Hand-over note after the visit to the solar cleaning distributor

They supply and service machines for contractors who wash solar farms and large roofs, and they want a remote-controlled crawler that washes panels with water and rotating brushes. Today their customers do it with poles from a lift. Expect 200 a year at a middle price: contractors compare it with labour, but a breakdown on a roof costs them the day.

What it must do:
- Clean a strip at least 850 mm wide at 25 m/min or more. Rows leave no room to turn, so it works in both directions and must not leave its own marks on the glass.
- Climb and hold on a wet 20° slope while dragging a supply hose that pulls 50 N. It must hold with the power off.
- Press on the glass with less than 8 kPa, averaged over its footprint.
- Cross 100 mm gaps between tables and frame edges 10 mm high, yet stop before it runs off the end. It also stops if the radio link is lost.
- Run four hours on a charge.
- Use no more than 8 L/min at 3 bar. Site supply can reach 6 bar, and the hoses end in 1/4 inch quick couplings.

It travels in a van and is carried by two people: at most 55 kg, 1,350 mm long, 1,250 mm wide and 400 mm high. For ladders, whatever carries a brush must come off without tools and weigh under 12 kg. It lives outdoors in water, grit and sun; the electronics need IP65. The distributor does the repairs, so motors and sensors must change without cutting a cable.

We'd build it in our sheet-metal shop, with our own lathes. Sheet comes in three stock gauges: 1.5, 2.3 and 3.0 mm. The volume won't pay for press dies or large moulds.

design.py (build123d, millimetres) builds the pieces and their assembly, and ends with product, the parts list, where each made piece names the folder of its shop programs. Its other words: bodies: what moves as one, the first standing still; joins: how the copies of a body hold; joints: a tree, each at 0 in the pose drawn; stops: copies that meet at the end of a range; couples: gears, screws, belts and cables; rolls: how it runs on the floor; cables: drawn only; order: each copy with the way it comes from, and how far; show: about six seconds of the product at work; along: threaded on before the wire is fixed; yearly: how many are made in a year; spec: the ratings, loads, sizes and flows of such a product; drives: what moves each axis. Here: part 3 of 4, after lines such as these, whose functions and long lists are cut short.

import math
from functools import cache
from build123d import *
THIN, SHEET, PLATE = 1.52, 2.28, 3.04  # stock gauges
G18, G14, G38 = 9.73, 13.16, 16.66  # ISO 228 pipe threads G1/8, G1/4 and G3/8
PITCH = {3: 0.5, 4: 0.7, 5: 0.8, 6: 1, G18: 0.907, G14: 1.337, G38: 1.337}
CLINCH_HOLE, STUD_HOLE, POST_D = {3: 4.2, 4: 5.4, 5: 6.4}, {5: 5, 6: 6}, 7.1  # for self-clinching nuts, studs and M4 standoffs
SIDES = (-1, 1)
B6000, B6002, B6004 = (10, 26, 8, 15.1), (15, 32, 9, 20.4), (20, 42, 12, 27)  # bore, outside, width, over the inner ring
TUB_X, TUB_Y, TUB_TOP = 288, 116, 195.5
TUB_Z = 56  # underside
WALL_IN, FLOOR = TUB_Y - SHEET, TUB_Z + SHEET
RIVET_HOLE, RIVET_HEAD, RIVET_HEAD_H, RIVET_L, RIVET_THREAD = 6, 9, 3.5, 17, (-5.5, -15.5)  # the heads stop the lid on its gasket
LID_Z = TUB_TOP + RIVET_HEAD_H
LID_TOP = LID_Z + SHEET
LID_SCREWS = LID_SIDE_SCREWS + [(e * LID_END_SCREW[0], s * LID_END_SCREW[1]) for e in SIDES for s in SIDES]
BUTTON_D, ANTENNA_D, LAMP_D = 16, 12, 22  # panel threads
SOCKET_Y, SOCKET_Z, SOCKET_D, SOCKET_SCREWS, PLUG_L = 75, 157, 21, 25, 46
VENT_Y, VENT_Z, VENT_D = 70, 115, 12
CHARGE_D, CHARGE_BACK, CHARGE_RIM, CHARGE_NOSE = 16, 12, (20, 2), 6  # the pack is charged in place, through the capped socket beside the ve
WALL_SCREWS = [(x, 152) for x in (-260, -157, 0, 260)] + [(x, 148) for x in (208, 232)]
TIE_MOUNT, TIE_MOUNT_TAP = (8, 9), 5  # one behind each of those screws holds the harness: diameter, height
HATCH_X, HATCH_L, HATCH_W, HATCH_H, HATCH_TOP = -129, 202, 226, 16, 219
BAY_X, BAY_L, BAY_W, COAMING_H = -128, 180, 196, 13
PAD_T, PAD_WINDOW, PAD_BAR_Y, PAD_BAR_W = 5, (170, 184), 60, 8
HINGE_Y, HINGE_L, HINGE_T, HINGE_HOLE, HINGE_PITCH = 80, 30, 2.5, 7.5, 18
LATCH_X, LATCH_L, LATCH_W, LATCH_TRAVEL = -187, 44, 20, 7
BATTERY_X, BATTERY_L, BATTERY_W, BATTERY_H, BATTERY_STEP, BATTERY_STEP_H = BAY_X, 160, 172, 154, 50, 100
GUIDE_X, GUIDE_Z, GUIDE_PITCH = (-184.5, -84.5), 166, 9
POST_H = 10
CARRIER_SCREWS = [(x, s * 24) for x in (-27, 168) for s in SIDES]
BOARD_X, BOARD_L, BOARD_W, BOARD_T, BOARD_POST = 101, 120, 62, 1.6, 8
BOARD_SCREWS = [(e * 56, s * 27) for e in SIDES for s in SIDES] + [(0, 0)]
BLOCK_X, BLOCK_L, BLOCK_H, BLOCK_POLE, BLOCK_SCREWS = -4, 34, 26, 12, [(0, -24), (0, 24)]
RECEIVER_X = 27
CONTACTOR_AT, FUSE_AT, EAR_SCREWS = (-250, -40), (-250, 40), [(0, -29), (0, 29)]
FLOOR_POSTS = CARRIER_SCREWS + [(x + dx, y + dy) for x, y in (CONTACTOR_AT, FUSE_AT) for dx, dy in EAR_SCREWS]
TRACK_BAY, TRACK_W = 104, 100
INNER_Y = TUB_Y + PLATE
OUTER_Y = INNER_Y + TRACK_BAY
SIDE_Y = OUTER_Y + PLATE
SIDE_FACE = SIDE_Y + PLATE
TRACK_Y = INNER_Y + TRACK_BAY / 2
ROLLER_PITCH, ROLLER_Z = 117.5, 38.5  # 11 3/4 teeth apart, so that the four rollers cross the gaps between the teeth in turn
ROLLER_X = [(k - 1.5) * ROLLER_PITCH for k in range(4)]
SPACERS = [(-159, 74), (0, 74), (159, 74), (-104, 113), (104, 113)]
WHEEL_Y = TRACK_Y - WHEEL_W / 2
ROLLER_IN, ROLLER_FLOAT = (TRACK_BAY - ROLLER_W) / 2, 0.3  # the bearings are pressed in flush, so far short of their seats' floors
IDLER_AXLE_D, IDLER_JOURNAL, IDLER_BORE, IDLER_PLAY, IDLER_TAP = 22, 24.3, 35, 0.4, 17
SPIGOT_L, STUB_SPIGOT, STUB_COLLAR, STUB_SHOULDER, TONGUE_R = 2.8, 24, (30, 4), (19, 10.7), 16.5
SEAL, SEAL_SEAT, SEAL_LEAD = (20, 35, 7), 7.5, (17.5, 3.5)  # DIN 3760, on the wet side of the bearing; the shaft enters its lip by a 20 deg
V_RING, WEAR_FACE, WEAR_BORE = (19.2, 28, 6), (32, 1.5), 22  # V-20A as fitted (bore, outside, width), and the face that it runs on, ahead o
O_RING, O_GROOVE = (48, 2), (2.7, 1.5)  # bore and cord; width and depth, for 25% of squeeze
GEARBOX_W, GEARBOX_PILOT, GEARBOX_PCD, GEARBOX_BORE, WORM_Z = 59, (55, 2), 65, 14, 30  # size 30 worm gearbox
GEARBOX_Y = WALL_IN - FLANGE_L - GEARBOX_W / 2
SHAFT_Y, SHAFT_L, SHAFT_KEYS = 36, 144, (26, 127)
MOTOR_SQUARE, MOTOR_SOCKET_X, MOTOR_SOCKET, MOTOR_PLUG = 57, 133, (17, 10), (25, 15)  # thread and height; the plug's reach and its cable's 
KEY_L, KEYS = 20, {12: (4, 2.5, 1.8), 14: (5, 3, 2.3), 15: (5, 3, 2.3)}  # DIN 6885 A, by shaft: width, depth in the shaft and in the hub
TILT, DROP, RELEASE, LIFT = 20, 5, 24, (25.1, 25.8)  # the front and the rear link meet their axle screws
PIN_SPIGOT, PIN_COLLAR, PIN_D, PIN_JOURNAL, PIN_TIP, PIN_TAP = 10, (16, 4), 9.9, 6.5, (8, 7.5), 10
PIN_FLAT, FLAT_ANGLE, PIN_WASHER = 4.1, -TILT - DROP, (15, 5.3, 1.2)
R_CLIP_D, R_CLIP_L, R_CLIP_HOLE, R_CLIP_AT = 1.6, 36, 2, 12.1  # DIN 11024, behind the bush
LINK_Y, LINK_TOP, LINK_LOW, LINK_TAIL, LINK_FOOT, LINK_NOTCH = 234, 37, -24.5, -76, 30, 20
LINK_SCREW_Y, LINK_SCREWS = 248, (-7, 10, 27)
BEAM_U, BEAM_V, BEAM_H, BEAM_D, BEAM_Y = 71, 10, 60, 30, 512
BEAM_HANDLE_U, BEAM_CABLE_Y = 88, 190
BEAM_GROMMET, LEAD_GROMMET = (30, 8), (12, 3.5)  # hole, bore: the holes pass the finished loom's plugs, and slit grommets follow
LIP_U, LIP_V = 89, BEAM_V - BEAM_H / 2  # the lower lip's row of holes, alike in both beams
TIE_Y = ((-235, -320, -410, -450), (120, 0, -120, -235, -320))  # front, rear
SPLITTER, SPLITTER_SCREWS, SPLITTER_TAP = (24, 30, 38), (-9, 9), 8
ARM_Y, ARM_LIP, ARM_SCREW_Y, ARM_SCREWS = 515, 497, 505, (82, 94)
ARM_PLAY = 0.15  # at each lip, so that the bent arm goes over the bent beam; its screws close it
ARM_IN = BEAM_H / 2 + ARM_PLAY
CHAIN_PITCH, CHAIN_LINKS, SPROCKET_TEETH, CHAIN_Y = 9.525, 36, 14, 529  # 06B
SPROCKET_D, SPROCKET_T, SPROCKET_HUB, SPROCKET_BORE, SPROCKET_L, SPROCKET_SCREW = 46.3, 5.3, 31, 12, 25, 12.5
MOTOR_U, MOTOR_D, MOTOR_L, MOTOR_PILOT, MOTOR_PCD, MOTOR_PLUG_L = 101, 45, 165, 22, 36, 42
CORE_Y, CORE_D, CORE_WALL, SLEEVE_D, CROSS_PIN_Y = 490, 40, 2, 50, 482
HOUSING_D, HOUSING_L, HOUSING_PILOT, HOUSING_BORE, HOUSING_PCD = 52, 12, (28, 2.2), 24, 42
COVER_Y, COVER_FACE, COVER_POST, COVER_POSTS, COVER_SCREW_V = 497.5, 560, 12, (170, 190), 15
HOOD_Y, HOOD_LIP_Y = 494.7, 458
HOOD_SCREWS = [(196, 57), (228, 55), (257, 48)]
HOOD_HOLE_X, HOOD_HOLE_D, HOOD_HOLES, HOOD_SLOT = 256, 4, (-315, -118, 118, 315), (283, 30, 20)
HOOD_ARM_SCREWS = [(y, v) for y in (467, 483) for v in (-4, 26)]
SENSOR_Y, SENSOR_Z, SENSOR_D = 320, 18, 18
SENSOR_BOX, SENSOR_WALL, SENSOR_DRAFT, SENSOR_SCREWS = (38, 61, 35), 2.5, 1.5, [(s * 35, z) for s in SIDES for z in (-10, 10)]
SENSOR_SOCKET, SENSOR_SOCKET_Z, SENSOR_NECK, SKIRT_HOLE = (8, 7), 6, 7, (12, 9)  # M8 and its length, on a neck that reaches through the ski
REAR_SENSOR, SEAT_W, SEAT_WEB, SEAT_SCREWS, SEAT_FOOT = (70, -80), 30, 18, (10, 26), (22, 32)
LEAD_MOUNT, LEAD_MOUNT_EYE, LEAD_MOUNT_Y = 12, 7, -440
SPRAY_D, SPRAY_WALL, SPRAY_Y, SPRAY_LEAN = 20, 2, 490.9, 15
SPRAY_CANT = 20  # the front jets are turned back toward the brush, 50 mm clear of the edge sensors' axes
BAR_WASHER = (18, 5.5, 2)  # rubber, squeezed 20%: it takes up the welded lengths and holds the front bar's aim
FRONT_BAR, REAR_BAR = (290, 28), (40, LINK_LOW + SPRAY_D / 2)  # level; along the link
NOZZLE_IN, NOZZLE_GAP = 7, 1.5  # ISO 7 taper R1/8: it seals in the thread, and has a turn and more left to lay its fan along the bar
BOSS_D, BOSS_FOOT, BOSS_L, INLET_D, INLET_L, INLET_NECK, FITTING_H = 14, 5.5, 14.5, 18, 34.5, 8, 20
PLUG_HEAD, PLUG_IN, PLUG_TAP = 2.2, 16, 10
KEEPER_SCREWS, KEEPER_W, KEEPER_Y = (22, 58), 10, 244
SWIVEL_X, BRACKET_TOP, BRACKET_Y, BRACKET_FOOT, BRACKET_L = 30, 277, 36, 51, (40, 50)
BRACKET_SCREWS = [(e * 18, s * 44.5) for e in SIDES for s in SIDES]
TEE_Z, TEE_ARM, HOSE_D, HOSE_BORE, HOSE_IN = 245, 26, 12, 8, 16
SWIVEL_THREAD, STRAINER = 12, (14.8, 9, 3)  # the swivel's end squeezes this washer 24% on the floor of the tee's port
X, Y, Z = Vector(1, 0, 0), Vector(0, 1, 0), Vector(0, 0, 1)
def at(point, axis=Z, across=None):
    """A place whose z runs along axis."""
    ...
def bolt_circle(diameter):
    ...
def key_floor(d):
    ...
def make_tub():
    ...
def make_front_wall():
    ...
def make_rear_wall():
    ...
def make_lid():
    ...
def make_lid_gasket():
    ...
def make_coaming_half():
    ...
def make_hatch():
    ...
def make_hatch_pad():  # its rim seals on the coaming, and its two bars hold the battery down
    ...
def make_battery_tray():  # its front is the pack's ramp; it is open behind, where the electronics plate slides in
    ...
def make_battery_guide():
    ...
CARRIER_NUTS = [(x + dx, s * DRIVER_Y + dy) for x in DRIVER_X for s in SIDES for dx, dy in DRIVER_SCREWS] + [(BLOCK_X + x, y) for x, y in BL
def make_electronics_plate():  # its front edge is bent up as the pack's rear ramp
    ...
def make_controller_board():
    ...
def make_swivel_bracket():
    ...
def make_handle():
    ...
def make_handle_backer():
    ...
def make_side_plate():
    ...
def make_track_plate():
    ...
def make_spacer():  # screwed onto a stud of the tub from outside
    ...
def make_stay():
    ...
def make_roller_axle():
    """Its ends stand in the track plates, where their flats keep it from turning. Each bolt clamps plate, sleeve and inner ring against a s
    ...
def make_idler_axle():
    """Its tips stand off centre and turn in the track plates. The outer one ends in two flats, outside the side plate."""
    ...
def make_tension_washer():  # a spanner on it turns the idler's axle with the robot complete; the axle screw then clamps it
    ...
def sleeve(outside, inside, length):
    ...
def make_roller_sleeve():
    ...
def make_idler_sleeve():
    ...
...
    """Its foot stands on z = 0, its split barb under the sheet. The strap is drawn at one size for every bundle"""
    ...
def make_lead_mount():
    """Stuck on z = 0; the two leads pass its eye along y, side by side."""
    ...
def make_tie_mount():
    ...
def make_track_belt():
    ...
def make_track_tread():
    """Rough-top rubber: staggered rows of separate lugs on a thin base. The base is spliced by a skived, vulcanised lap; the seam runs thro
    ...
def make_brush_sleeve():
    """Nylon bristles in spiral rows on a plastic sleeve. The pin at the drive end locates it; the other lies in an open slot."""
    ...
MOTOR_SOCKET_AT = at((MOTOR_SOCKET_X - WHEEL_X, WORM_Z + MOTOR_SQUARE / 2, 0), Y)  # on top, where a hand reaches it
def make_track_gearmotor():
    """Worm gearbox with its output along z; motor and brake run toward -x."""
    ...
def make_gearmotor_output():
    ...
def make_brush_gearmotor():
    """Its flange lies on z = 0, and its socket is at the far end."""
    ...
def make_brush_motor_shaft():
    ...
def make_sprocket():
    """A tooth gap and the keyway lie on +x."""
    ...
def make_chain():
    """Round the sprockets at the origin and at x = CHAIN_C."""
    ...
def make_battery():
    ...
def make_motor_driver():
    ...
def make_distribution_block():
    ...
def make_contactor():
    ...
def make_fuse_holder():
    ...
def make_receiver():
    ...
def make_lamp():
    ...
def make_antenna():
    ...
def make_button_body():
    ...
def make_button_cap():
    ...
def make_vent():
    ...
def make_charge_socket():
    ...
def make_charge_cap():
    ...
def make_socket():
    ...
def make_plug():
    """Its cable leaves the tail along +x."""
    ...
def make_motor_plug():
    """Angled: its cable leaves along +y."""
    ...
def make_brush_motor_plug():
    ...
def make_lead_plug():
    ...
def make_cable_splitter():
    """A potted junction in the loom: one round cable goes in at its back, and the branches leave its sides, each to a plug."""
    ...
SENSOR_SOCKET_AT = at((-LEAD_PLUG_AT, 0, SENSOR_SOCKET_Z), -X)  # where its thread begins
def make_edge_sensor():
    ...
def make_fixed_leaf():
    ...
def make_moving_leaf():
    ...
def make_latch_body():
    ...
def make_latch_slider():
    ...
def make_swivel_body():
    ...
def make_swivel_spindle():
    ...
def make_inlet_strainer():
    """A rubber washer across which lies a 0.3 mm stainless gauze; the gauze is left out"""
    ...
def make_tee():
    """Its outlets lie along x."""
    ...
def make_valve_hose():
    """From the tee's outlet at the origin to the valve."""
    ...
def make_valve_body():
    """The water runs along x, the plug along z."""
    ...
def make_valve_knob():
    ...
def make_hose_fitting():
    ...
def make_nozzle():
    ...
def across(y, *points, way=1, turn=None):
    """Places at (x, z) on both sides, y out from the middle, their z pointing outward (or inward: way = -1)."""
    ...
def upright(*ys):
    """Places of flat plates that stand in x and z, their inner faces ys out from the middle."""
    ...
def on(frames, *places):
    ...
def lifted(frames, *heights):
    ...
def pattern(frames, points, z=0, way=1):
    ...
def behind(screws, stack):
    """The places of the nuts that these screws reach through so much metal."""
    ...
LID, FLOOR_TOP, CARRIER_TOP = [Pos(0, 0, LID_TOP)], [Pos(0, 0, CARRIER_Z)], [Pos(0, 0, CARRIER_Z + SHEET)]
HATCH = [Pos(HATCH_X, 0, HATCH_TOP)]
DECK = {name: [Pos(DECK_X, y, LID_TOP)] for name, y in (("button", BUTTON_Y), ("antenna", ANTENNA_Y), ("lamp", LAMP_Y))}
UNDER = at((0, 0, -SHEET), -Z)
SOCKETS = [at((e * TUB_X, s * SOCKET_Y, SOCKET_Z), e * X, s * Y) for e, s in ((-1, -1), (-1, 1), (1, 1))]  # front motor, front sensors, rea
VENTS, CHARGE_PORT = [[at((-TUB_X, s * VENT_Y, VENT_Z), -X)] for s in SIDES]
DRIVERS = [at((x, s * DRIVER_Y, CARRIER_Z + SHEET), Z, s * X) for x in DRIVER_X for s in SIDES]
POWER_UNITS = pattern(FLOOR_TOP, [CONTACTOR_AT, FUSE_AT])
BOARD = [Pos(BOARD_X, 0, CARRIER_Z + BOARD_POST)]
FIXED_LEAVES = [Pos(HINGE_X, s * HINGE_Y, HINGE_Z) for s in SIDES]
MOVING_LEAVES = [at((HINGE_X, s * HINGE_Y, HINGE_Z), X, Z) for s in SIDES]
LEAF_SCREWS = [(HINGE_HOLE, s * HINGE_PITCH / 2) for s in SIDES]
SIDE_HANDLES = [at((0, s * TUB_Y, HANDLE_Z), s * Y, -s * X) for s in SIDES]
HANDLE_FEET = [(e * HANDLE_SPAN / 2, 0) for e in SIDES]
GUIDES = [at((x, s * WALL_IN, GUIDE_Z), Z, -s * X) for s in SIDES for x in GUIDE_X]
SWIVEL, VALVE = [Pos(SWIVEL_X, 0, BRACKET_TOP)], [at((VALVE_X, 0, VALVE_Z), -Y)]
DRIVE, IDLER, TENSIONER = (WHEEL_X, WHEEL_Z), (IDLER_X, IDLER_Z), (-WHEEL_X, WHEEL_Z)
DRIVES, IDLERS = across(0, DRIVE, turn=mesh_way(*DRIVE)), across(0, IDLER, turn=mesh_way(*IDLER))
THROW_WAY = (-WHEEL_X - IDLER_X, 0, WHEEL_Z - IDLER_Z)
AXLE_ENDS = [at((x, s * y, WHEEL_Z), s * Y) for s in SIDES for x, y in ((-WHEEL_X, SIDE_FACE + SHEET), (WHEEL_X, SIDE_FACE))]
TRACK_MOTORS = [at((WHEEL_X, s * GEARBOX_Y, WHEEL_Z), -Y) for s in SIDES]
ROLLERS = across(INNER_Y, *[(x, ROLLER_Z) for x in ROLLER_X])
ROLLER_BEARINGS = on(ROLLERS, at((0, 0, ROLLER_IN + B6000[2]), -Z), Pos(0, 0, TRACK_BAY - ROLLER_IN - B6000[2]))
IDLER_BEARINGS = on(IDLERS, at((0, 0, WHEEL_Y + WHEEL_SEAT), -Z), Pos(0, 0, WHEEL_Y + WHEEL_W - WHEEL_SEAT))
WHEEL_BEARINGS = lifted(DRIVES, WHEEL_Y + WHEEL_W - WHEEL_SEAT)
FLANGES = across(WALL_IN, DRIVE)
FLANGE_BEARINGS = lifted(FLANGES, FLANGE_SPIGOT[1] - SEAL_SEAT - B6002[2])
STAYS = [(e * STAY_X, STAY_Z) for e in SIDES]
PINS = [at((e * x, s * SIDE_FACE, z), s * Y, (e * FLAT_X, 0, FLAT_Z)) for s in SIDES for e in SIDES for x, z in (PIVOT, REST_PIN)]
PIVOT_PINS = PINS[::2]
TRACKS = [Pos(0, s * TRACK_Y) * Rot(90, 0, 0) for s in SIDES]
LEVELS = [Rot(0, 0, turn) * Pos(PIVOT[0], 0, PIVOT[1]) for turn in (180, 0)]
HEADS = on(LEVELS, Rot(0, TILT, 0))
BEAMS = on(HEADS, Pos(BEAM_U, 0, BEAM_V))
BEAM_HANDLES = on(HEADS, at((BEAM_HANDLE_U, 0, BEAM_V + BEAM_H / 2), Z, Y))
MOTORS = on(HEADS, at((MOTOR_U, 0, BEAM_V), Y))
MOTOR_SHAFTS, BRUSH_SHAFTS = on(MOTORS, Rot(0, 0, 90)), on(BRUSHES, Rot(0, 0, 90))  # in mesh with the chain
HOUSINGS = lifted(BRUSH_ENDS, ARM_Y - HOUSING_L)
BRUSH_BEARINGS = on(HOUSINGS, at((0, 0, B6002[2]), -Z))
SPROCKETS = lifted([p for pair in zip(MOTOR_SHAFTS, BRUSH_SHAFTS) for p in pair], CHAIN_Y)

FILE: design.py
COVER_POST_PLACES = on(HEADS, *[at((u, ARM_SCREW_Y, BEAM_V + s * ARM_IN), s * Z) for s in SIDES for u in COVER_POSTS])
LINK_BOLTS = on(HEADS, *[at((BEAM_U, s * LINK_SCREW_Y, v), -X) for s in SIDES for v in LINK_SCREWS])
SPRAY_BARS = [LEVELS[0] * Pos(FRONT_BAR[0], 0, FRONT_BAR[1]) * Rot(0, -SPRAY_LEAN, 0), HEADS[1] * Pos(REAR_BAR[0], 0, REAR_BAR[1]) * Rot(0, SPRAY_LEAN - TILT, 0)]
BOSSES = lifted([bar * port for bar, cant in zip(SPRAY_BARS, (SPRAY_CANT, 0)) for port in nozzle_ports(cant)], BOSS_FOOT)
KEEPERS = on(HEADS[1:], *[Pos(0, s * KEEPER_Y, REAR_BAR[1] - SPRAY_D / 2) for s in SIDES])
SENSOR_BOXES = on(LEVELS[:1], *[Pos(SKIRT_X, s * SENSOR_Y, SENSOR_Z) for s in SIDES])
REAR_AT_WORK = [LEVELS[1] * Rot(0, -DROP, 0)]  # what is level here is level once the head has dropped to its stop
SENSORS = on(SENSOR_BOXES, SENSOR_SEAT * Pos(0, 0, SENSOR_WALL)) + on(REAR_AT_WORK, *[at((REAR_SENSOR[0], s * SENSOR_Y, REAR_SENSOR[1]), Z, Y) for s in SIDES])
LIPS = on(HEADS, Pos(LIP_U, 0, LIP_V))
SPLITTERS = [lip * Pos(0, s * BEAM_CABLE_Y, SHEET) for lip, s in zip(LIPS, SIDES)]
ARM_LEAD = [(128, 43), (176, 54)]  # the front sensors' leads run up the left hood arm: level, from the pivot
ARM_MOUNT = (Vector(ARM_LEAD[0]) + Vector(ARM_LEAD[1])) / 2

AT = {
    "Tub": [Pos(0, 0, TUB_Z)],
    "Front wall": [at((-TUB_X, 0, TUB_Z), X, Y)],
    "Rear wall": [at((TUB_X, 0, TUB_Z), -X, -Y)],
    "Battery tray": [Pos(BATTERY_X, 0, FLOOR)],
    "Floor post": pattern([Pos(0, 0, TUB_Z)], FLOOR_POSTS),
    "Rivet nut": pattern([Pos(0, 0, TUB_TOP)], LID_SCREWS),
    "Battery guide": GUIDES,
    "Guide screw, sealing": on(GUIDES, *[at((e * GUIDE_PITCH / 2, -SHEET, 0), -Y) for e in SIDES]),
    "Handle": SIDE_HANDLES + BEAM_HANDLES,
    "Handle backer": lifted(SIDE_HANDLES, -SHEET - PLATE),
    "Handle screw, sealing, thread lock": pattern(SIDE_HANDLES, HANDLE_FEET, -SHEET - PLATE, -1) + pattern(BEAM_HANDLES, HANDLE_FEET, -SHEET, -1),
    "Socket": SOCKETS[::2],
    "Sensor socket": SOCKETS[1:2],
    "Socket screw, thread sealant": pattern(SOCKETS, bolt_circle(SOCKET_SCREWS * math.sqrt(2)), 3),
    "Plug": SOCKETS[::2],
    "Sensor plug": SOCKETS[1:2],
    "Vent": VENTS,
    "Vent nut": on(VENTS, UNDER),
    "Charge socket": CHARGE_PORT,
    "Charge socket nut": on(CHARGE_PORT, UNDER),
    "Charge cap": lifted(CHARGE_PORT, CHARGE_RIM[1]),
    "Tie mount": across(WALL_IN, *WALL_SCREWS, way=-1),
    "Wall screw, sealing": across(TUB_Y, *WALL_SCREWS),
    "Electronics plate": FLOOR_TOP,
    "Plate screw": pattern(CARRIER_TOP, CARRIER_SCREWS) + pattern(POWER_UNITS, EAR_SCREWS, 3),
    "Board post": pattern(BOARD, BOARD_SCREWS, -BOARD_POST),
    "Controller board": BOARD,
    "Board screw": pattern(BOARD, BOARD_SCREWS, BOARD_T),
    "Motor driver": DRIVERS,
    "Distribution block": pattern(CARRIER_TOP, [(BLOCK_X, 0)]),
    "Driver screw, thread lock": pattern(CARRIER_TOP, CARRIER_NUTS, 3),
    "Receiver": pattern(CARRIER_TOP, [(RECEIVER_X, 0)]),
    "Contactor": POWER_UNITS[:1],
    "Fuse holder": POWER_UNITS[1:],
    "Battery": [Pos(BATTERY_X, 0, FLOOR + THIN)],
    "Lid gasket": [Pos(0, 0, TUB_TOP)],
    "Lid": LID,
    "Lid screw, sealing": pattern(LID, LID_SCREWS),
    "Coaming half": [Pos(BAY_X, 0, LID_TOP) * Rot(0, 0, turn) for turn in (0, 180)],
    "Button body": DECK["button"],
    "Button cap": DECK["button"],
    "Button nut": on(DECK["button"], UNDER),
    "Antenna": DECK["antenna"],
    "Antenna nut": on(DECK["antenna"], UNDER),
    "Lamp": DECK["lamp"],
    "Lamp nut": on(DECK["lamp"], UNDER),
    "Hatch": HATCH,
    "Hatch pad": lifted(HATCH, -THIN - PAD_T),
    "Fixed leaf": FIXED_LEAVES,
    "Moving leaf": MOVING_LEAVES,
    "Hinge screw, thread sealant": pattern(FIXED_LEAVES + MOVING_LEAVES, LEAF_SCREWS, -0.1),
    "Latch body": [Pos(LATCH_X, 0, HATCH_TOP)],
    "Latch slider": [Pos(LATCH_X, 0, HATCH_TOP)],
    "Swivel bracket": [Pos(SWIVEL_X, 0, LID_TOP)],
    "Bracket nut": pattern([Pos(SWIVEL_X, 0, LID_Z)], BRACKET_SCREWS, way=-1),
    "Bracket screw, thread sealant": pattern([Pos(SWIVEL_X, 0, LID_TOP)], BRACKET_SCREWS, SHEET),
    "Swivel body": SWIVEL,
    "Swivel spindle": SWIVEL,
    "Tee": [Pos(SWIVEL_X, 0, TEE_Z)],
    "Inlet strainer": lifted(SWIVEL, -SHEET - SWIVEL_THREAD),
    "Valve hose": [Pos(SWIVEL_X + TEE_ARM, 0, TEE_Z)],
    "Valve body": VALVE,
    "Valve knob": VALVE,

    "Track plate": upright(TUB_Y, OUTER_Y),
    "Side plate": upright(SIDE_Y),
    "Spacer": across(INNER_Y, *SPACERS),
    "Spacer stud": across(WALL_IN, *SPACERS),
    "Outer spacer screw, thread lock": across(SIDE_FACE, *SPACERS),
    "Stay": across(TUB_Y, *STAYS),
    "Stay stud": across(WALL_IN, *STAYS),
    "Stay screw, thread lock": across(SIDE_FACE, *STAYS),
    "Gearbox flange": FLANGES,
    "Flange O-ring": lifted(FLANGES, -O_GROOVE[1] / 2),
    "Shaft seal": lifted(FLANGES, SHEET - SEAL[2]),  # left proud of the flange, and pushed home by the track plate: its rim shuts the way round the V-ring
    "Wear ring": across(INNER_Y, DRIVE),
    "V-ring": across(INNER_Y + WEAR_FACE[1], DRIVE),
    "Flange bearing inner ring": FLANGE_BEARINGS,
    "Flange bearing outer ring": FLANGE_BEARINGS,
    "Gearbox screw, sealing, thread lock": pattern(FLANGES, bolt_circle(GEARBOX_PCD), SHEET),
    "Track gearmotor": TRACK_MOTORS,
    "Motor plug": [motor * MOTOR_SOCKET_AT * Rot(0, 0, 90 + s * 90) for motor, s in zip(TRACK_MOTORS, SIDES)],
    "Gearmotor output": lifted(DRIVES, GEARBOX_Y),
    "Drive shaft": lifted(DRIVES, SHAFT_Y),
    "Drive key": on(DRIVES, *[at((key_floor(d), 0, SHAFT_Y + z), X, Z) for d, z in zip((GEARBOX_BORE, B6002[0]), SHAFT_KEYS)]),
    "Drive wheel": lifted(DRIVES, WHEEL_Y),
    "Wheel set screw, thread lock": on(DRIVES, at((key_floor(B6002[0]) + 5 + 12, 0, TRACK_Y), X)),
    "Wheel bearing inner ring": WHEEL_BEARINGS,
    "Wheel bearing outer ring": WHEEL_BEARINGS,
    "Stub axle": lifted(DRIVES, OUTER_Y - STUB_COLLAR[1] - STUB_SHOULDER[1] - B6002[2]),
    "Idler wheel": lifted(IDLERS, WHEEL_Y),
    "Idler axle": across(INNER_Y + IDLER_PLAY, IDLER, turn=THROW_WAY),
    "Idler bearing inner ring": IDLER_BEARINGS,
    "Idler bearing outer ring": IDLER_BEARINGS,
    "Idler sleeve": lifted(IDLER_BEARINGS, B6004[2] + 0.15),
    "Tension washer": across(SIDE_FACE, TENSIONER, turn=THROW_WAY),
    "Axle washer": AXLE_ENDS,
    "Axle screw, thread lock": lifted(AXLE_ENDS, 1.6),
    "Road roller": lifted(ROLLERS, ROLLER_IN),
    "Roller axle": across(INNER_Y - SPIGOT_L, *[(x, ROLLER_Z) for x in ROLLER_X], turn=-Z),
    "Roller bearing inner ring": ROLLER_BEARINGS,
    "Roller bearing outer ring": ROLLER_BEARINGS,
    "Roller sleeve": lifted(ROLLER_BEARINGS, B6000[2]),
    "Inner roller bolt": on(ROLLERS, at((0, 0, -PLATE), -Z)),
    "Outer roller bolt": lifted(ROLLERS, TRACK_BAY + PLATE),
    "Track belt": TRACKS,
    "Track tread": TRACKS,
    "Head pin": PINS,
    "Pin washer": behind(PINS, PLATE),
    "Pin screw, thread lock": behind(PINS, PLATE + PIN_WASHER[2]),
    "Pivot bush": lifted(PIVOT_PINS, PIN_COLLAR[1]),
    "R-clip": lifted(PIVOT_PINS, R_CLIP_AT),

    "Head beam": BEAMS,
    "Beam nut": on(BEAMS, *[at((SHEET, y, z), X) for y, z in BEAM_WEB_NUTS]),
    "Beam grommet": on(BEAMS, *[at((0, s * BEAM_CABLE_Y, 0), -X) for s in SIDES]),
    "Cable splitter": SPLITTERS,
    "Splitter screw": pattern(SPLITTERS, [(0, y) for y in SPLITTER_SCREWS], -SHEET, -1),

    "Cable tie": [lip * Pos(0, y, SHEET) for lip, places in zip(LIPS, TIE_Y) for y in places],
    "Left link": on(HEADS, at((0, -LINK_Y, 0), -Y)),
    "Right link": on(HEADS, at((0, LINK_Y, 0), -Y)),
    "Link screw": lifted(LINK_BOLTS, SHEET),
    "Link nut": on(LINK_BOLTS, UNDER),
    "Idle arm": on(HEADS, at((0, -ARM_Y - SHEET, BEAM_V), Y)),
    "Drive arm": on(HEADS, at((0, ARM_Y + SHEET, BEAM_V), -Y)),
    "Arm screw, thread lock": on(BEAMS, *[at((x, y, s * (ARM_IN + SHEET)), s * Z) for s in SIDES for x, y in BEAM_LIP_NUTS]),
    "Bearing housing": HOUSINGS,
    "Housing screw, thread lock": pattern(HOUSINGS, bolt_circle(HOUSING_PCD), HOUSING_L + SHEET),
    "Brush bearing inner ring": BRUSH_BEARINGS,
    "Brush bearing outer ring": BRUSH_BEARINGS,
    "Brush tube": BRUSH_SHAFTS,
    "Brush sleeve": BRUSH_SHAFTS,
    "Idle stub": on(BRUSH_SHAFTS, at((0, 0, -CORE_Y), -Z)),
    "Drive stub": lifted(BRUSH_SHAFTS, CORE_Y),
    "Cross pin": on(BRUSH_SHAFTS, *[at((0, 0, s * CROSS_PIN_Y), X) for s in SIDES]),
    "Brush key": on(BRUSH_SHAFTS, at((key_floor(SPROCKET_BORE), 0, CORE_Y + STUB_KEY), X, Z)),
    "Circlip": on(BRUSH_SHAFTS, at((0, 0, -CORE_Y - CLIP_AT - 0.05), -Z)),
    "Brush gearmotor": lifted(MOTORS, ARM_Y),
    "Brush motor plug": on(MOTORS, at((0, 0, ARM_Y - MOTOR_L), -Z)),
    "Brush motor shaft": lifted(MOTOR_SHAFTS, ARM_Y),
    "Motor washer": pattern(MOTORS, bolt_circle(MOTOR_PCD), ARM_Y + SHEET),
    "Motor screw, thread lock": pattern(MOTORS, bolt_circle(MOTOR_PCD), ARM_Y + SHEET + 0.8),
    "Sprocket": SPROCKETS,
    "Sprocket set screw, thread lock": on(SPROCKETS, at((key_floor(SPROCKET_BORE) + 4 + 6, 0, SPROCKET_SCREW), X)),
    "Chain": lifted(MOTORS, CHAIN_Y),
    "Cover post": COVER_POST_PLACES,
    "Cover rim": on(HEADS, at((0, COVER_Y, BEAM_V), Y)),
    "Cover wall": on(HEADS, at((0, ARM_Y, BEAM_V), Y)),
    "Cover face": on(HEADS, at((0, COVER_FACE, BEAM_V), -Y)),
    "Cover screw": lifted(COVER_POST_PLACES, COVER_POST + THIN),
    "Cover back screw": on(BEAMS, *[at((-THIN, ARM_SCREW_Y, s * COVER_SCREW_V), -X) for s in SIDES]),
    "Left hood arm": on(LEVELS, at((0, -HOOD_Y, 0), -Y)),
    "Right hood arm": on(LEVELS, at((0, HOOD_Y, 0), -Y)),
    "Hood arm screw": on(HEADS, *[at((BEAM_U - SHEET, s * y, v), -X) for s in SIDES for y, v in HOOD_ARM_SCREWS]),
    "Hood": LEVELS,
    "Lead clip": on(LEVELS[:1], *[on_slope(HOOD_HOLE_X, y) for y in HOOD_HOLES]),
    "Lead mount": on(LEVELS[:1], at((ARM_MOUNT.X, SHEET - HOOD_Y, ARM_MOUNT.Y), Y, (-11, 0, 48)), on_slope(HOOD_HOLE_X, LEAD_MOUNT_Y) * at((0, 0, -THIN), -Z)),
    "Hood cap": on(LEVELS, at((0, -HOOD_Y, 0), -Y), at((0, HOOD_Y + SHEET, 0), -Y)),
    "Hood screw": on(LEVELS, *across(HOOD_Y + SHEET, *HOOD_SCREWS)),
    "Sensor housing": SENSOR_BOXES,
    "Housing flange screw": on(SENSOR_BOXES, *[at((SENSOR_WALL, y, z), X) for y, z in SENSOR_SCREWS]),
    "Edge sensor": SENSORS,
    "Lead plug": on(SENSORS, SENSOR_SOCKET_AT),
    "Sensor nut": behind(SENSORS[:2], SENSOR_WALL) + behind(SENSORS[2:], THIN),
    "Sensor bracket": on(REAR_AT_WORK, *[at((0, s * SENSOR_Y + SEAT_WEB, 0), -Y) for s in SIDES]),
    "Seat screw": pattern(LIPS[1:], [(0, y) for y in SEAT_NUT_Y], -THIN, -1),
    "Seat nut": pattern(LIPS[1:], [(0, y) for y in SEAT_NUT_Y], SHEET),
    "Lip grommet": pattern(LIPS[1:], [(0, y) for y in LIP_LEAD_Y], 0, -1),
    "Spray tube": SPRAY_BARS[:1],
    "Rinse tube": SPRAY_BARS[1:],
    "Bar plug": on(SPRAY_BARS, *across(SPRAY_Y, (0, 0))),
    "Nozzle boss": BOSSES,
    "Nozzle": lifted(BOSSES, BOSS_L + NOZZLE_GAP),
    "Bar inlet": lifted(SPRAY_BARS, BOSS_FOOT),
    "Hose fitting": lifted(SPRAY_BARS, BOSS_FOOT + INLET_L),
    "Bar washer": on(SPRAY_BARS[:1], *across(SPRAY_Y + PLUG_HEAD, (0, 0))),
    "Wing screw": on(SPRAY_BARS[:1], *across(HOOD_Y + SHEET, (0, 0))),
    "Bar keeper": KEEPERS,
    "Keeper screw": pattern(KEEPERS, [(u, 0) for u in KEEPER_SCREWS], -SHEET, -1),
}
AT |= {
    "Nozzle": on(AT["Nozzle"], Rot(0, 0, 90)),
    "Socket nut": behind(AT["Socket screw, thread sealant"], 3 + SHEET),
    "Driver nut": pattern(FLOOR_TOP, CARRIER_NUTS, way=-1),
    "Hinge nut": pattern(FIXED_LEAVES, LEAF_SCREWS, -HINGE_T - SHEET, -1) + pattern(MOVING_LEAVES, LEAF_SCREWS, -HINGE_T - THIN, -1),
    "Arm nut": behind(AT["Arm screw, thread lock"], 2 * SHEET + ARM_PLAY),
    "Hood nut": behind(AT["Hood screw"], 2 * SHEET),
    "Housing flange nut": behind(AT["Housing flange screw"], SENSOR_WALL + THIN),
    "Keeper nut": behind(AT["Keeper screw"], 2 * SHEET),
}


def placed(name, piece):
    return [place * piece for place in AT[name]]


if __name__ == "__main__":
    assembly = Compound(children=[
        *placed("Tub", make_tub()),  # Tub
        *placed("Front wall", make_front_wall()),  # Front wall
        *placed("Rear wall", make_rear_wall()),  # Rear wall
        *placed("Battery tray", make_battery_tray()),  # Battery tray
        *placed("Floor post", make_floor_post()),  # Floor post
        *placed("Rivet nut", make_rivet_nut()),  # Rivet nut
        *placed("Battery guide", make_battery_guide()),  # Battery guide
        *placed("Guide screw, sealing", make_button_screw(4, 12)),  # Guide screw, sealing
        *placed("Handle", make_handle()),  # Handle
        *placed("Handle backer", make_handle_backer()),  # Handle backer
        *placed("Handle screw, sealing, thread lock", make_button_screw(5, 12)),  # Handle screw, sealing, thread lock
        *placed("Socket", make_socket()),  # Socket
        *placed("Sensor socket", make_socket()),  # Sensor socket
        *placed("Socket screw, thread sealant", make_button_screw(3, 8)),  # Socket screw, thread sealant
        *placed("Socket nut", make_clinch_nut(3)),  # Socket nut
        *placed("Plug", make_plug()),  # Plug
        *placed("Sensor plug", make_plug()),  # Sensor plug
        *placed("Vent", make_vent()),  # Vent
        *placed("Vent nut", make_nut(VENT_D, 15, 3)),  # Vent nut
        *placed("Charge socket", make_charge_socket()),  # Charge socket
        *placed("Charge socket nut", make_nut(CHARGE_D, 19, 3)),  # Charge socket nut
        *placed("Charge cap", make_charge_cap()),  # Charge cap
        *placed("Tie mount", make_tie_mount()),  # Tie mount
        *placed("Wall screw, sealing", make_button_screw(3, 6)),  # Wall screw, sealing
        *placed("Electronics plate", make_electronics_plate()),  # Electronics plate
        *placed("Plate screw", make_button_screw(4, 8)),  # Plate screw
        *placed("Board post", sleeve(CLINCH_HOLE[3], 3, BOARD_POST)),  # Board post
        *placed("Controller board", make_controller_board()),  # Controller board
        *placed("Board screw", make_button_screw(3, 6)),  # Board screw
        *placed("Motor driver", make_motor_driver()),  # Motor driver
        *placed("Distribution block", make_distribution_block()),  # Distribution block
        *placed("Driver screw, thread lock", make_button_screw(4, 8)),  # Driver screw, thread lock
        *placed("Driver nut", make_clinch_nut(4)),  # Driver nut
        *placed("Receiver", make_receiver()),  # Receiver
        *placed("Contactor", make_contactor()),  # Contactor
        *placed("Fuse holder", make_fuse_holder()),  # Fuse holder
        *placed("Battery", make_battery()),  # Battery
        *placed("Lid gasket", make_lid_gasket()),  # Lid gasket
        *placed("Lid", make_lid()),  # Lid
        *placed("Lid screw, sealing", make_button_screw(4, 20)),  # Lid screw, sealing
        *placed("Coaming half", make_coaming_half()),  # Coaming half
        *placed("Button body", make_button_body()),  # Button body
        *placed("Button cap", make_button_cap()),  # Button cap
        *placed("Button nut", make_nut(BUTTON_D, 19, 3)),  # Button nut
        *placed("Antenna", make_antenna()),  # Antenna
        *placed("Antenna nut", make_nut(ANTENNA_D, 15, 3)),  # Antenna nut
        *placed("Lamp", make_lamp()),  # Lamp
        *placed("Lamp nut", make_nut(LAMP_D, 25, 3)),  # Lamp nut
        *placed("Hatch", make_hatch()),  # Hatch
        *placed("Hatch pad", make_hatch_pad()),  # Hatch pad
        *placed("Fixed leaf", make_fixed_leaf()),  # Fixed leaf
        *placed("Moving leaf", make_moving_leaf()),  # Moving leaf
        *placed("Hinge screw, thread sealant", make_countersunk_screw(6)),  # Hinge screw, thread sealant
        *placed("Hinge nut", make_clinch_nut(3)),  # Hinge nut
        *placed("Latch body", make_latch_body()),  # Latch body
        *placed("Latch slider", make_latch_slider()),  # Latch slider
        *placed("Swivel bracket", make_swivel_bracket()),  # Swivel bracket
        *placed("Bracket nut", make_clinch_nut(4)),  # Bracket nut
        *placed("Bracket screw, thread sealant", make_button_screw(4, 8)),  # Bracket screw, thread sealant
        *placed("Swivel body", make_swivel_body()),  # Swivel body
        *placed("Swivel spindle", make_swivel_spindle()),  # Swivel spindle
        *placed("Tee", make_tee()),  # Tee
        *placed("Inlet strainer", make_inlet_strainer()),  # Inlet strainer
        *placed("Valve hose", make_valve_hose()),  # Valve hose
        *placed("Valve body", make_valve_body()),  # Valve body
        *placed("Valve knob", make_valve_knob()),  # Valve knob
        *placed("Track plate", make_track_plate()),  # Track plate
        *placed("Side plate", make_side_plate()),  # Side plate
        *placed("Spacer", make_spacer()),  # Spacer
        *placed("Spacer stud", make_clinch_stud(6, 16)),  # Spacer stud
        *placed("Outer spacer screw, thread lock", make_button_screw(6, 16)),  # Outer spacer screw, thread lock
        *placed("Stay", make_stay()),  # Stay
        *placed("Stay stud", make_clinch_stud(5, 12)),  # Stay stud
        *placed("Stay screw, thread lock", make_button_screw(5, 12)),  # Stay screw, thread lock
        *placed("Gearbox flange", make_gearbox_flange()),  # Gearbox flange
        *placed("Flange O-ring", make_o_ring()),  # Flange O-ring
        *placed("Shaft seal", make_shaft_seal()),  # Shaft seal
        *placed("Wear ring", make_wear_ring()),  # Wear ring
        *placed("V-ring", make_v_ring()),  # V-ring
        *placed("Flange bearing inner ring", make_inner_ring(B6002)),  # Flange bearing inner ring
        *placed("Flange bearing outer ring", make_outer_ring(B6002)),  # Flange bearing outer ring
        *placed("Gearbox screw, sealing, thread lock", make_button_screw(6, 30)),  # Gearbox screw, sealing, thread lock
        *placed("Track gearmotor", make_track_gearmotor()),  # Track gearmotor
        *placed("Motor plug", make_motor_plug()),  # Motor plug
        *placed("Gearmotor output", make_gearmotor_output()),  # Gearmotor output
        *placed("Drive shaft", make_drive_shaft()),  # Drive shaft
        *placed("Drive key", make_key(5)),  # Drive key
        *placed("Drive wheel", make_drive_wheel()),  # Drive wheel
        *placed("Wheel set screw, thread lock", make_set_screw(12)),  # Wheel set screw, thread lock
        *placed("Wheel bearing inner ring", make_inner_ring(B6002)),  # Wheel bearing inner ring
        *placed("Wheel bearing outer ring", make_outer_ring(B6002)),  # Wheel bearing outer ring
        *placed("Stub axle", make_stub_axle()),  # Stub axle
        *placed("Idler wheel", make_idler_wheel()),  # Idler wheel
        *placed("Idler axle", make_idler_axle()),  # Idler axle
        *placed("Idler bearing inner ring", make_inner_ring(B6004)),  # Idler bearing inner ring
        *placed("Idler bearing outer ring", make_outer_ring(B6004)),  # Idler bearing outer ring
        *placed("Idler sleeve", make_idler_sleeve()),  # Idler sleeve
        *placed("Tension washer", make_tension_washer()),  # Tension washer
        *placed("Axle washer", sleeve(18, 6.4, 1.6)),  # Axle washer
        *placed("Axle screw, thread lock", make_cap_screw(6, 16)),  # Axle screw, thread lock
        *placed("Road roller", make_road_roller()),  # Road roller
        *placed("Roller axle", make_roller_axle()),  # Roller axle
        *placed("Roller bearing inner ring", make_inner_ring(B6000)),  # Roller bearing inner ring
        *placed("Roller bearing outer ring", make_outer_ring(B6000)),  # Roller bearing outer ring
        *placed("Roller sleeve", make_roller_sleeve()),  # Roller sleeve
        *placed("Inner roller bolt", make_hex_bolt(6, 12, 10, 6.6, rim=14.2)),  # Inner roller bolt
        *placed("Outer roller bolt", make_hex_bolt(6, 12, 10, 6.6, rim=14.2)),  # Outer roller bolt
        *placed("Track belt", make_track_belt()),  # Track belt
        *placed("Track tread", make_track_tread()),  # Track tread
        *placed("Head pin", make_head_pin()),  # Head pin
        *placed("Pin washer", sleeve(*PIN_WASHER)),  # Pin washer
        *placed("Pin screw, thread lock", make_button_screw(5, 10)),  # Pin screw, thread lock
        *placed("Pivot bush", make_pivot_bush()),  # Pivot bush
        *placed("R-clip", make_r_clip()),  # R-clip
        *placed("Head beam", make_head_beam()),  # Head beam
        *placed("Beam nut", make_clinch_nut(4)),  # Beam nut
        *placed("Beam grommet", make_grommet(*BEAM_GROMMET, SHEET)),  # Beam grommet
        *placed("Cable splitter", make_cable_splitter()),  # Cable splitter
        *placed("Splitter screw", make_button_screw(4, 8)),  # Splitter screw
        *placed("Cable tie", make_cable_tie()),  # Cable tie
        *placed("Left link", make_left_link()),  # Left link
        *placed("Right link", make_right_link()),  # Right link
        *placed("Link screw", make_button_screw(5, 12)),  # Link screw
        *placed("Link nut", make_nut(5, 8, 4.7, insert=1.5)),  # Link nut
        *placed("Idle arm", make_idle_arm()),  # Idle arm
        *placed("Drive arm", make_drive_arm()),  # Drive arm
        *placed("Arm screw, thread lock", make_button_screw(5, 8)),  # Arm screw, thread lock
        *placed("Arm nut", make_clinch_nut(5)),  # Arm nut
        *placed("Bearing housing", make_bearing_housing()),  # Bearing housing
        *placed("Housing screw, thread lock", make_button_screw(4, 12)),  # Housing screw, thread lock
        *placed("Brush bearing inner ring", make_inner_ring(B6002)),  # Brush bearing inner ring
        *placed("Brush bearing outer ring", make_outer_ring(B6002)),  # Brush bearing outer ring
        *placed("Brush tube", make_brush_tube()),  # Brush tube
        *placed("Brush sleeve", make_brush_sleeve()),  # Brush sleeve
        *placed("Idle stub", make_idle_stub()),  # Idle stub
        *placed("Drive stub", make_drive_stub()),  # Drive stub
        *placed("Cross pin", make_spring_pin()),  # Cross pin
        *placed("Brush key", make_key(4)),  # Brush key
        *placed("Circlip", make_circlip()),  # Circlip
        *placed("Brush gearmotor", make_brush_gearmotor()),  # Brush gearmotor
        *placed("Brush motor plug", make_brush_motor_plug()),  # Brush motor plug
        *placed("Brush motor shaft", make_brush_motor_shaft()),  # Brush motor shaft
        *placed("Motor washer", sleeve(9, 4.3, 0.8)),  # Motor washer
        *placed("Motor screw, thread lock", make_hex_bolt(4, 10, 7, 2.8)),  # Motor screw, thread lock
        *placed("Sprocket", make_sprocket()),  # Sprocket
        *placed("Sprocket set screw, thread lock", make_set_screw(6)),  # Sprocket set screw, thread lock
        *placed("Chain", make_chain()),  # Chain
        *placed("Cover post", sleeve(POST_D, 4, COVER_POST)),  # Cover post
        *placed("Cover rim", make_cover_rim()),  # Cover rim
        *placed("Cover wall", make_cover_wall()),  # Cover wall
        *placed("Cover face", make_cover_face()),  # Cover face
        *placed("Cover screw", make_button_screw(4, 6)),  # Cover screw
        *placed("Cover back screw", make_button_screw(4, 6)),  # Cover back screw
        *placed("Left hood arm", make_left_hood_arm()),  # Left hood arm
        *placed("Right hood arm", make_right_hood_arm()),  # Right hood arm
        *placed("Hood arm screw", make_button_screw(4, 8)),  # Hood arm screw
        *placed("Hood", make_hood()),  # Hood
        *placed("Hood cap", make_hood_cap()),  # Hood cap
        *placed("Hood screw", make_button_screw(4, 8)),  # Hood screw
        *placed("Hood nut", make_clinch_nut(4)),  # Hood nut
        *placed("Lead clip", make_lead_clip()),  # Lead clip
        *placed("Lead mount", make_lead_mount()),  # Lead mount
        *placed("Sensor housing", make_sensor_housing()),  # Sensor housing
        *placed("Housing flange screw", make_button_screw(3, 6)),  # Housing flange screw
        *placed("Housing flange nut", make_clinch_nut(3)),  # Housing flange nut
        *placed("Edge sensor", make_edge_sensor()),  # Edge sensor
        *placed("Lead plug", make_lead_plug()),  # Lead plug
        *placed("Sensor nut", make_nut(SENSOR_D, 24, 4)),  # Sensor nut
        *placed("Sensor bracket", make_sensor_bracket()),  # Sensor bracket
        *placed("Seat screw", make_button_screw(4, 8)),  # Seat screw
        *placed("Seat nut", make_clinch_nut(4)),  # Seat nut
        *placed("Lip grommet", make_grommet(*LEAD_GROMMET, SHEET)),  # Lip grommet
        *placed("Spray tube", make_spray_tube()),  # Spray tube
        *placed("Rinse tube", make_rinse_tube()),  # Rinse tube
        *placed("Bar plug", make_bar_plug()),  # Bar plug
        *placed("Nozzle boss", make_nozzle_boss()),  # Nozzle boss
        *placed("Nozzle", make_nozzle()),  # Nozzle
        *placed("Bar inlet", make_bar_inlet()),  # Bar inlet
        *placed("Hose fitting", make_hose_fitting()),  # Hose fitting
        *placed("Bar washer", sleeve(*BAR_WASHER)),  # Bar washer
        *placed("Wing screw", make_wing_screw(10)),  # Wing screw
        *placed("Bar keeper", make_bar_keeper()),  # Bar keeper
        *placed("Keeper screw", make_button_screw(3, 10)),  # Keeper screw
        *placed("Keeper nut", make_nut(3, 5.5, 2.4, insert=1.6)),  # Keeper nut
    ])


# The product

def copies(*names):
    return [f"{name}-{k + 1}" for name in names for k in range(len(AT[name]))]


def share(k, of, *names):
    """The copies of these pieces that belong to unit k of so many alike."""
    return [copy for name in names for copy in copies(name)[k * len(AT[name]) // of:(k + 1) * len(AT[name]) // of]]


def place_of(copy):
    name, number = copy.rsplit("-", 1)
    return AT[name][int(number) - 1]


def xyz(vector):
    return [round(c, 4) + 0.0 for c in Vector(vector)]


def point(place, *local):
    return xyz((place * Pos(*local)).position)


def way(place, local=Z):
    return xyz((place * Pos(local)).position - place.position)


def thread(male, d, start, end, pitch=None):
    start, end = [(0, 0, p) if isinstance(p, (int, float)) else p for p in (start, end)]
    return {"male": male, "d": d, "pitch": pitch or PITCH[d], "from": xyz(start), "to": xyz(end)}


def bought(name, finish, material, grams, *threads):
    return {"bought": name, "finish": finish, "material": material, "grams": grams, **({"threads": list(threads)} if threads else {})}


def panel_nut(d, pitch, height, grams):
    return bought(f"panel nut M{d}x{pitch}", "black plastic", "PA6", grams, thread(False, d, 0, height, pitch))


AL_SHEET, AL_BAR, STEEL, STAINLESS, BRASS, ACETAL = "aluminium 5052-H32", "aluminium 6061-T6", "mild steel S235", "stainless steel 303", "brass C360", "acetal (POM)"
HARD_STAINLESS = "stainless steel 420"
GREY, WHITE, BLUE = "#474c54 paint", "#e6e6e3 paint", "#1f55d6 plastic"
MADE = [
    (AL_SHEET, GREY, ["Tub", "Front wall", "Rear wall", "Battery tray", "Lid", "Coaming half", "Hatch", "Sensor bracket"]),
    (AL_SHEET, WHITE, ["Side plate", "Track plate", "Swivel bracket", "Bar keeper", "Hood", "Hood cap", "Cover rim", "Cover wall", "Cover face"]),
    (AL_SHEET, "aluminium", ["Electronics plate", "Handle backer"]),
    (STEEL, GREY, ["Head beam", "Idle arm", "Drive arm", "Left hood arm", "Right hood arm"]),
    ("stainless steel 304", WHITE, ["Left link", "Right link"]),
    (AL_BAR, "aluminium", ["Spacer", "Roller sleeve", "Idler sleeve", "Gearbox flange", "Brush tube", "Bearing housing"]),
    (AL_BAR, "#1c1c1e aluminium", ["Stay", "Drive wheel", "Idler wheel"]),
    (AL_BAR, WHITE, ["Spray tube", "Rinse tube", "Bar plug", "Nozzle boss", "Bar inlet"]),
    (STAINLESS, "stainless steel", ["Roller axle", "Idler axle", "Stub axle", "Wear ring", "Head pin", "Idle stub", "Drive stub"]),
    (HARD_STAINLESS, "stainless steel", ["Drive shaft"]),
    ("stainless steel 304", "stainless steel", ["Handle", "Tension washer"]),
    (BRASS, "nickel", ["Pivot bush"]),
    (ACETAL, "black plastic", ["Road roller", "Battery guide"]),
    ("foam", "black rubber", ["Lid gasket", "Hatch pad"]),
    ("ASA", "#3c4047 plastic", ["Sensor housing"]),
    ("FR4", "green", ["Controller board"]),
]
# A sealing screw has an O-ring in a groove under its head; it is drawn as the plain screw
# Small screws that have no nut with an insert, and no compound in their name, come with a nylon patch on the thread
STANDARD = {
    "ISO7380 M3x6": ["Board screw", "Housing flange screw", "Wall screw, sealing"],
    "ISO7380 M3x8": ["Socket screw, thread sealant"],
    "ISO7380 M3x10": ["Keeper screw"],
    "ISO7380 M4x6": ["Cover screw", "Cover back screw"],
    "ISO7380 M4x8": ["Plate screw", "Bracket screw, thread sealant", "Driver screw, thread lock", "Hood arm screw", "Hood screw", "Splitter screw", "Seat screw"],
    "ISO7380 M4x12": ["Guide screw, sealing", "Housing screw, thread lock"],
    "ISO7380 M4x20": ["Lid screw, sealing"],
    "ISO7380 M5x8": ["Arm screw, thread lock"],
    "ISO7380 M5x10": ["Pin screw, thread lock"],
    "ISO7380 M5x12": ["Handle screw, sealing, thread lock", "Stay screw, thread lock", "Link screw"],
    "ISO7380 M6x16": ["Outer spacer screw, thread lock"],
    "ISO7380 M6x30": ["Gearbox screw, sealing, thread lock"],
    "ISO4762 M6x16": ["Axle screw, thread lock"],
    "ISO10642 M3x6": ["Hinge screw, thread sealant"],
    "ISO4026 M5x6": ["Sprocket set screw, thread lock"],
    "ISO4026 M5x12": ["Wheel set screw, thread lock"],
    "ISO4017 M4x10": ["Motor screw, thread lock"],  # a spanner reaches it under the sprocket, to tension the chain
    "ISO7089 M4": ["Motor washer"],
    "ISO10511 M3": ["Keeper nut"],
    "ISO7040 M5": ["Link nut"],
    "CLINCH M3": ["Socket nut", "Hinge nut", "Housing flange nut"],
    "CLINCH M4": ["Bracket nut", "Driver nut", "Beam nut", "Hood nut", "Seat nut"],
    "CLINCH M5": ["Arm nut"],
    "STUD M5x12": ["Stay stud"],
    "STUD M6x16": ["Spacer stud"],
    "STANDOFF M3x8": ["Board post"],
    "STANDOFF M4x12": ["Cover post"],
}
TRACK_DRIVE = "brushless worm gear motor 24 V 200 W, size 30, 9 N m at 150 rpm, 20:1, with Hall encoder, spring brake 1 N m and M17 socket"
BRUSH_DRIVE = "brushless planetary gear motor 24 V 150 W, 45 mm, 3.6 N m at 350 rpm, 8.5:1, with Hall encoder and M17 socket, IP65"
TRACK = "timing belt T10 x 1150 x 100, polyurethane, with centre guide and rough-top EPDM tread, 4.5 mm lugs on a 1.5 mm base"
BUTTON = "latching push button switch 16 mm, 24 V 3 A, ring lit green, IP67"
HINGE, LATCH = "torque hinge 30 x 23, 0.25 N m, stainless", "flush slide latch 50 x 26, snap-in, spring loaded, sealed IP65, with gasket"
SWIVEL_UNIT, VALVE_UNIT = "water swivel G3/8 with quick plug, two ball bearings and rotary seal, 10 bar", "hand valve, push-in 12 mm, 10 bar"
ROLLER_BOLT = bought("hexagon flange bolt M6x12, serrated, stainless", "stainless steel", "stainless steel 304", 5.4, thread(True, 6, 0, -12))
HEAD_POLES, SENSOR_POLES = "hybrid, 3 poles of 20 A and 9 of 2 A, key A", "4 poles of 5 A, key B"
BOUGHT = {
    "Floor post": bought("blind self-clinching standoff M4x10", "stainless steel", "stainless steel 303", 2.3, thread(False, 4, POST_H, 2)),
    "Rivet nut": bought("blind rivet nut M4, spacer head 3.5 with seal, closed end, aluminium", "aluminium", AL_SHEET, 1.2, thread(False, 4, *RIVET_THREAD)),
    "Inner roller bolt": ROLLER_BOLT,
    "Outer roller bolt": ROLLER_BOLT,
    "Axle washer": bought("large washer ISO 7093 M6", "stainless steel", "stainless steel 304", 2.8),
    "Pin washer": bought("large washer ISO 7093 M5", "stainless steel", "stainless steel 304", 1.5),
    "Bar washer": bought("self-adhesive rubber washer 18 x 5.5 x 2", "black rubber", "rubber EPDM", 0.6),
    "Wing screw": bought("wing screw M5x10", "stainless steel", "stainless steel 304", 8, thread(True, 5, 0, -10)),
    "Drive key": bought("parallel key DIN 6885 A 5x5x20", "stainless steel", "stainless steel 316", 3.7),
    "Brush key": bought("parallel key DIN 6885 A 4x4x20", "stainless steel", "stainless steel 316", 2.4),
    "Circlip": bought("shaft circlip DIN 471 15 x 1, groove 14.3 x 1.1", "stainless steel", "stainless spring steel 301", 0.7),
    "R-clip": {**bought("R-clip 1.6 mm, for 6 to 8 mm pin, DIN11024, stainless A2", "stainless steel", "stainless spring steel 301", 1.3), "flexible": True},
    "Cross pin": bought("spring pin ISO 8752 5x50", "stainless steel", "stainless spring steel 301", 4.8),
    "Shaft seal": bought("rotary shaft seal 20 x 35 x 7, type A, nbr, with stainless spring", "black rubber", "rubber NBR", 10),
    "V-ring": bought("V-ring seal V-20A, nbr", "black rubber", "rubber NBR", 1.5),
    "Flange O-ring": {"bought": "ORING 48x2", "material": "rubber NBR", "finish": "black rubber"},
    "Lead clip": bought("push-mount cable clip for a 4 mm hole and a 3 mm lead, UV-stable", "black plastic", "PA6", 0.2),
    "Lead mount": bought("self-adhesive cable tie mount 12 x 12 with its tie, UV-stable, outdoor adhesive", "black plastic", "PA6", 0.6),
    "Cable tie": bought("push-mount cable tie 4.8 mm for a 5 mm hole, UV-stable", "black plastic", "PA6", 0.8),
    "Tie mount": bought("round cable tie mount with M3 insert", "black plastic", "PA6", 0.7, thread(False, 3, 0, TIE_MOUNT_TAP)),
    "Cable splitter": bought("potted cable junction 30 x 24 x 38, with two M4 inserts, IP68", "black plastic", "PA6", 35,
                             *[thread(False, 4, (0, y, 0), (0, y, SPLITTER_TAP)) for y in SPLITTER_SCREWS]),
    "Beam grommet": bought("slit push-in rubber grommet, 30 mm hole, 8 mm bore", "black rubber", "rubber EPDM", 5.5),
    "Lip grommet": bought("slit push-in rubber grommet, 12 mm hole, 3.5 mm bore", "black rubber", "rubber EPDM", 0.8),
    "Track gearmotor": bought(TRACK_DRIVE, "#2a2c30 paint", "aluminium A380", 3050, thread(True, MOTOR_SOCKET[0], point(MOTOR_SOCKET_AT), point(MOTOR_SOCKET_AT, 0, 0, MOTOR_SOCKET[1]), 1),
                              *[thread(False, 6, (x, y, s * GEARBOX_W / 2), (x, y, s * (GEARBOX_W / 2 - 12))) for x, y in bolt_circle(GEARBOX_PCD) for s in SIDES]),
    "Gearmotor output": bought(TRACK_DRIVE, "steel", "steel C45", 160),
    "Motor plug": bought("angled motor plug M17, 3 poles of 20 A and 5 of 2 A, keyed", "black plastic", "PA6-GF30 V0", 22, thread(False, MOTOR_SOCKET[0], 1, MOTOR_SOCKET[1], 1)),
    "Track belt": bought(TRACK, "#e4e2d8 rubber", "TPU", 500),
    "Track tread": bought(TRACK, "black rubber", "rubber EPDM", 540),
    "Brush gearmotor": bought(BRUSH_DRIVE, "#2a2c30 paint", "aluminium A380", 1200, thread(True, MOTOR_SOCKET[0], -MOTOR_L, -MOTOR_L - MOTOR_SOCKET[1], 1),
                              *[thread(False, 4, (x, y, 0), (x, y, -10)) for x, y in bolt_circle(MOTOR_PCD)]),
    "Brush motor plug": bought("straight motor plug M17, 3 poles of 20 A and 5 of 2 A, keyed, IP67", "black plastic", "PA6-GF30 V0", 22, thread(False, MOTOR_SOCKET[0], 1, MOTOR_SOCKET[1], 1)),
    "Brush motor shaft": bought(BRUSH_DRIVE, "stainless steel", "stainless steel 420", 55),
    "Sprocket": bought("sprocket 06B-1, 14 teeth, bore 12 with keyway, stainless", "stainless steel", "stainless steel 304", 145,
                       thread(False, 5, (SPROCKET_BORE / 2 + KEYS[SPROCKET_BORE][2], 0, SPROCKET_SCREW), (SPROCKET_HUB / 2, 0, SPROCKET_SCREW))),
    "Chain": bought("roller chain 06B-1, 36 links, stainless", "stainless steel", "stainless steel 304", 140),
    "Brush sleeve": bought("roller brush sleeve 158 x 980, spiral nylon bristles, slotted at one end", "#141517 plastic", "PA6", 1300),
    "Battery": bought("lithium-ion battery pack 25.9 V 30 Ah, with protection board (BMS), thermistor, sunk grip and XT90 plug", "#26282c plastic", "ABS V0", 5000),
    "Motor driver": bought("brushless motor driver 24 V 15 A, 30 A peak, RS-485", "#1c1c1e aluminium", "aluminium 6063-T6", 150),
    "Contactor": bought("DC contactor 24 V 80 A, coil 24 V 4 W", "black plastic", "PA6-GF30 V0", 190),
    "Fuse holder": bought("bolt-down fuse holder with fuse 50 A 58 V, and two side taps with fuses of 3 A and 15 A", "black plastic", "PA6-GF30 V0", 45),
    "Distribution block": bought("two-pole distribution block 80 A with four blade fuses 32 V, two of 20 A and two of 15 A", "#8a8d90 plastic", "PA6 V0", 80),
    "Receiver": bought("radio receiver 2.4 GHz, 5 V, serial output with failsafe, for an outside antenna", "black plastic", "ABS", 15),
    "Antenna": bought("puck antenna 2.4 GHz, M12 stud, IP67", "black plastic", "ASA", 35, thread(True, ANTENNA_D, 0, -12, 1)),
    "Antenna nut": panel_nut(ANTENNA_D, 1, 3, 0.5),
    "Lamp": bought("LED dome signal lamp 24 V 1 W, red and green, M22, IP67", "#2fd07a clear", "PC", 30, thread(True, LAMP_D, 0, -12, 1)),
    "Lamp nut": panel_nut(LAMP_D, 1, 3, 0.7),
    "Button body": bought(BUTTON, "stainless steel", "stainless steel 304", 14, thread(True, BUTTON_D, 0, -15, 1)),
    "Button cap": bought(BUTTON, "#1f9d55 plastic", "PC", 1),
    "Button nut": panel_nut(BUTTON_D, 1, 3, 0.5),
    "Vent": bought("membrane vent M12x1.5, IP68", "black plastic", "PA6", 3, thread(True, VENT_D, 0, -9, 1.5)),
    "Vent nut": panel_nut(VENT_D, 1.5, 3, 0.5),
    "Charge socket": bought("charging socket M16, 2 poles of 15 A, female, keyed, with gasket, IP68", "black plastic", "PA6-GF30 V0", 9,
                            thread(True, CHARGE_D, 0, -CHARGE_BACK, 1), thread(True, CHARGE_D, CHARGE_RIM[1], CHARGE_RIM[1] + CHARGE_NOSE, 1)),
    "Charge socket nut": panel_nut(CHARGE_D, 1, 3, 0.5),
    "Charge cap": bought("sealing cap M16x1 with gasket, IP68", "black plastic", "PA6", 1.5, thread(False, CHARGE_D, 0, CHARGE_NOSE, 1)),

    **{name: bought(f"circular flange socket, {poles}, IP68", "black plastic", "PA6-GF30 V0", 18, thread(True, SOCKET_D, 3, 12, 1.5))
       for name, poles in (("Socket", HEAD_POLES), ("Sensor socket", SENSOR_POLES))},
    **{name: bought(f"circular cable plug, {poles}, with right-angle cord grip for one cable of {grip} mm, IP68", "black plastic", "PA6-GF30 V0", 24, thread(False, SOCKET_D, 3, 12, 1.5))
       for name, poles, grip in (("Plug", HEAD_POLES, "6.5 to 9"), ("Sensor plug", SENSOR_POLES, "4.5 to 7"))},
    "Edge sensor": bought("ultrasonic edge sensor 24 V 0.6 W, 25 to 250 mm, M18 nose, PNP, M8 socket, IP67", "black plastic", "PBT-GF30", 25, thread(True, SENSOR_D, 0, -10, 1),
                          thread(True, SENSOR_SOCKET[0], point(SENSOR_SOCKET_AT), point(SENSOR_SOCKET_AT, 0, 0, SENSOR_SOCKET[1]), 1)),
    "Lead plug": bought("moulded cable plug M8 A, 3 poles, straight, keyed, IP67", "black plastic", "PA6", 4, thread(False, SENSOR_SOCKET[0], 0, SENSOR_SOCKET[1], 1)),
    "Sensor nut": panel_nut(SENSOR_D, 1, 4, 1.2),
    "Fixed leaf": bought(HINGE, "stainless steel", "stainless steel 304", 8),
    "Moving leaf": bought(HINGE, "stainless steel", "stainless steel 304", 6),
    "Latch body": bought(LATCH, "black plastic", "ASA", 12),
    "Latch slider": bought(LATCH, "black plastic", "ASA", 4),
    "Swivel body": bought(SWIVEL_UNIT, "stainless steel", "stainless steel 304", 110, thread(True, G38, 0, -SWIVEL_THREAD)),
    "Swivel spindle": bought(SWIVEL_UNIT, "stainless steel", "stainless steel 304", 35),
    "Tee": bought("branch tee G3/8, push-in 12 mm, stainless", "stainless steel", "stainless steel 304", 90, thread(False, G38, BRACKET_TOP - SHEET - TEE_Z, BRACKET_TOP - SHEET - TEE_Z - SWIVEL_THREAD)),
    "Inlet strainer": bought("strainer washer G3/8, 14.8 x 9 x 3, with 0.3 mm stainless gauze", "black rubber", "rubber EPDM", 0.6),
    "Valve hose": {**bought("polyurethane hose 12 x 8", BLUE, "TPU", 14), "tube": HOSE_D},
    "Valve body": bought(VALVE_UNIT, "black plastic", "PBT-GF30", 34),
    "Valve knob": bought(VALVE_UNIT, "#3a3d42 plastic", "acetal (POM)", 6),
    "Hose fitting": bought("push-in fitting G1/4, 12 mm, with seal", "stainless steel", "stainless steel 304", 22, thread(True, G14, 0, -7)),
    "Nozzle": bought("flat fan nozzle R1/8, 120 degrees, 0.8 L/min at 3 bar, with thread sealant", "stainless steel", "stainless steel 303", 9,
                     thread(True, G18, 0, -NOZZLE_IN - NOZZLE_GAP)),
    **{f"{seat} bearing {ring} ring": bought(f"ball bearing {number}-2RS, stainless, sealed on both sides", "stainless steel", "stainless steel 420", weight)
       for number, seats, grams in ((6000, ["Roller"], (6, 13)), (6002, ["Flange", "Wheel", "Brush"], (9, 21)), (6004, ["Idler"], (22, 47)))
       for seat in seats for ring, weight in zip(("inner", "outer"), grams)},
}
PIECES = {name: {"folder": name.lower().replace(" ", "_"), "material": material, "finish": finish} for material, finish, names in MADE for name in names}
PIECES |= {name: {"bought": size, "finish": "stainless steel"} for size, names in STANDARD.items() for name in names} | BOUGHT

TRACK_SIDES, ENDS = ("left", "right"), ("front", "rear")
HEAD_FRAME = ["Head beam", "Beam nut", "Arm nut", "Hood nut", "Beam grommet", "Cable splitter", "Splitter screw",
              "Left link", "Right link", "Link screw", "Link nut", "Idle arm", "Drive arm", "Arm screw, thread lock", "Bearing housing", "Housing screw, thread lock",
              "Brush bearing outer ring", "Brush gearmotor", "Brush motor plug", "Motor washer", "Motor screw, thread lock", "Chain",
              "Cover post", "Cover rim", "Cover wall", "Cover face", "Cover screw", "Cover back screw",
              "Left hood arm", "Right hood arm", "Hood arm screw", "Hood", "Hood cap", "Hood screw", "Edge sensor", "Sensor nut", "Lead plug",
              "Bar plug", "Nozzle boss", "Nozzle", "Bar inlet", "Hose fitting"]
BAR_TUBES, TIES = copies("Spray tube", "Rinse tube"), (copies("Cable tie")[:len(TIE_Y[0])], copies("Cable tie")[len(TIE_Y[0]):])
HEAD_OWN = (TIES[0] + copies("Spray tube", "Wing screw", "Bar washer", "Sensor housing", "Housing flange screw", "Housing flange nut", "Lead clip", "Lead mount"),
            TIES[1] + copies("Rinse tube", "Bar keeper", "Keeper screw", "Keeper nut", "Sensor bracket", "Seat screw", "Seat nut", "Lip grommet"))
BODIES = {"chassis": copies("Tub")}
JOINTS, COUPLES, STOPS, MOTOR_DRIVES = [], [], [], []


def hinge(name, on_body, place, axis, members, **more):
    BODIES[name] = members
    JOINTS.append({"name": name, "type": "hinge", "on": on_body, "moves": name, "at": point(place), "axis": xyz(axis), **more})
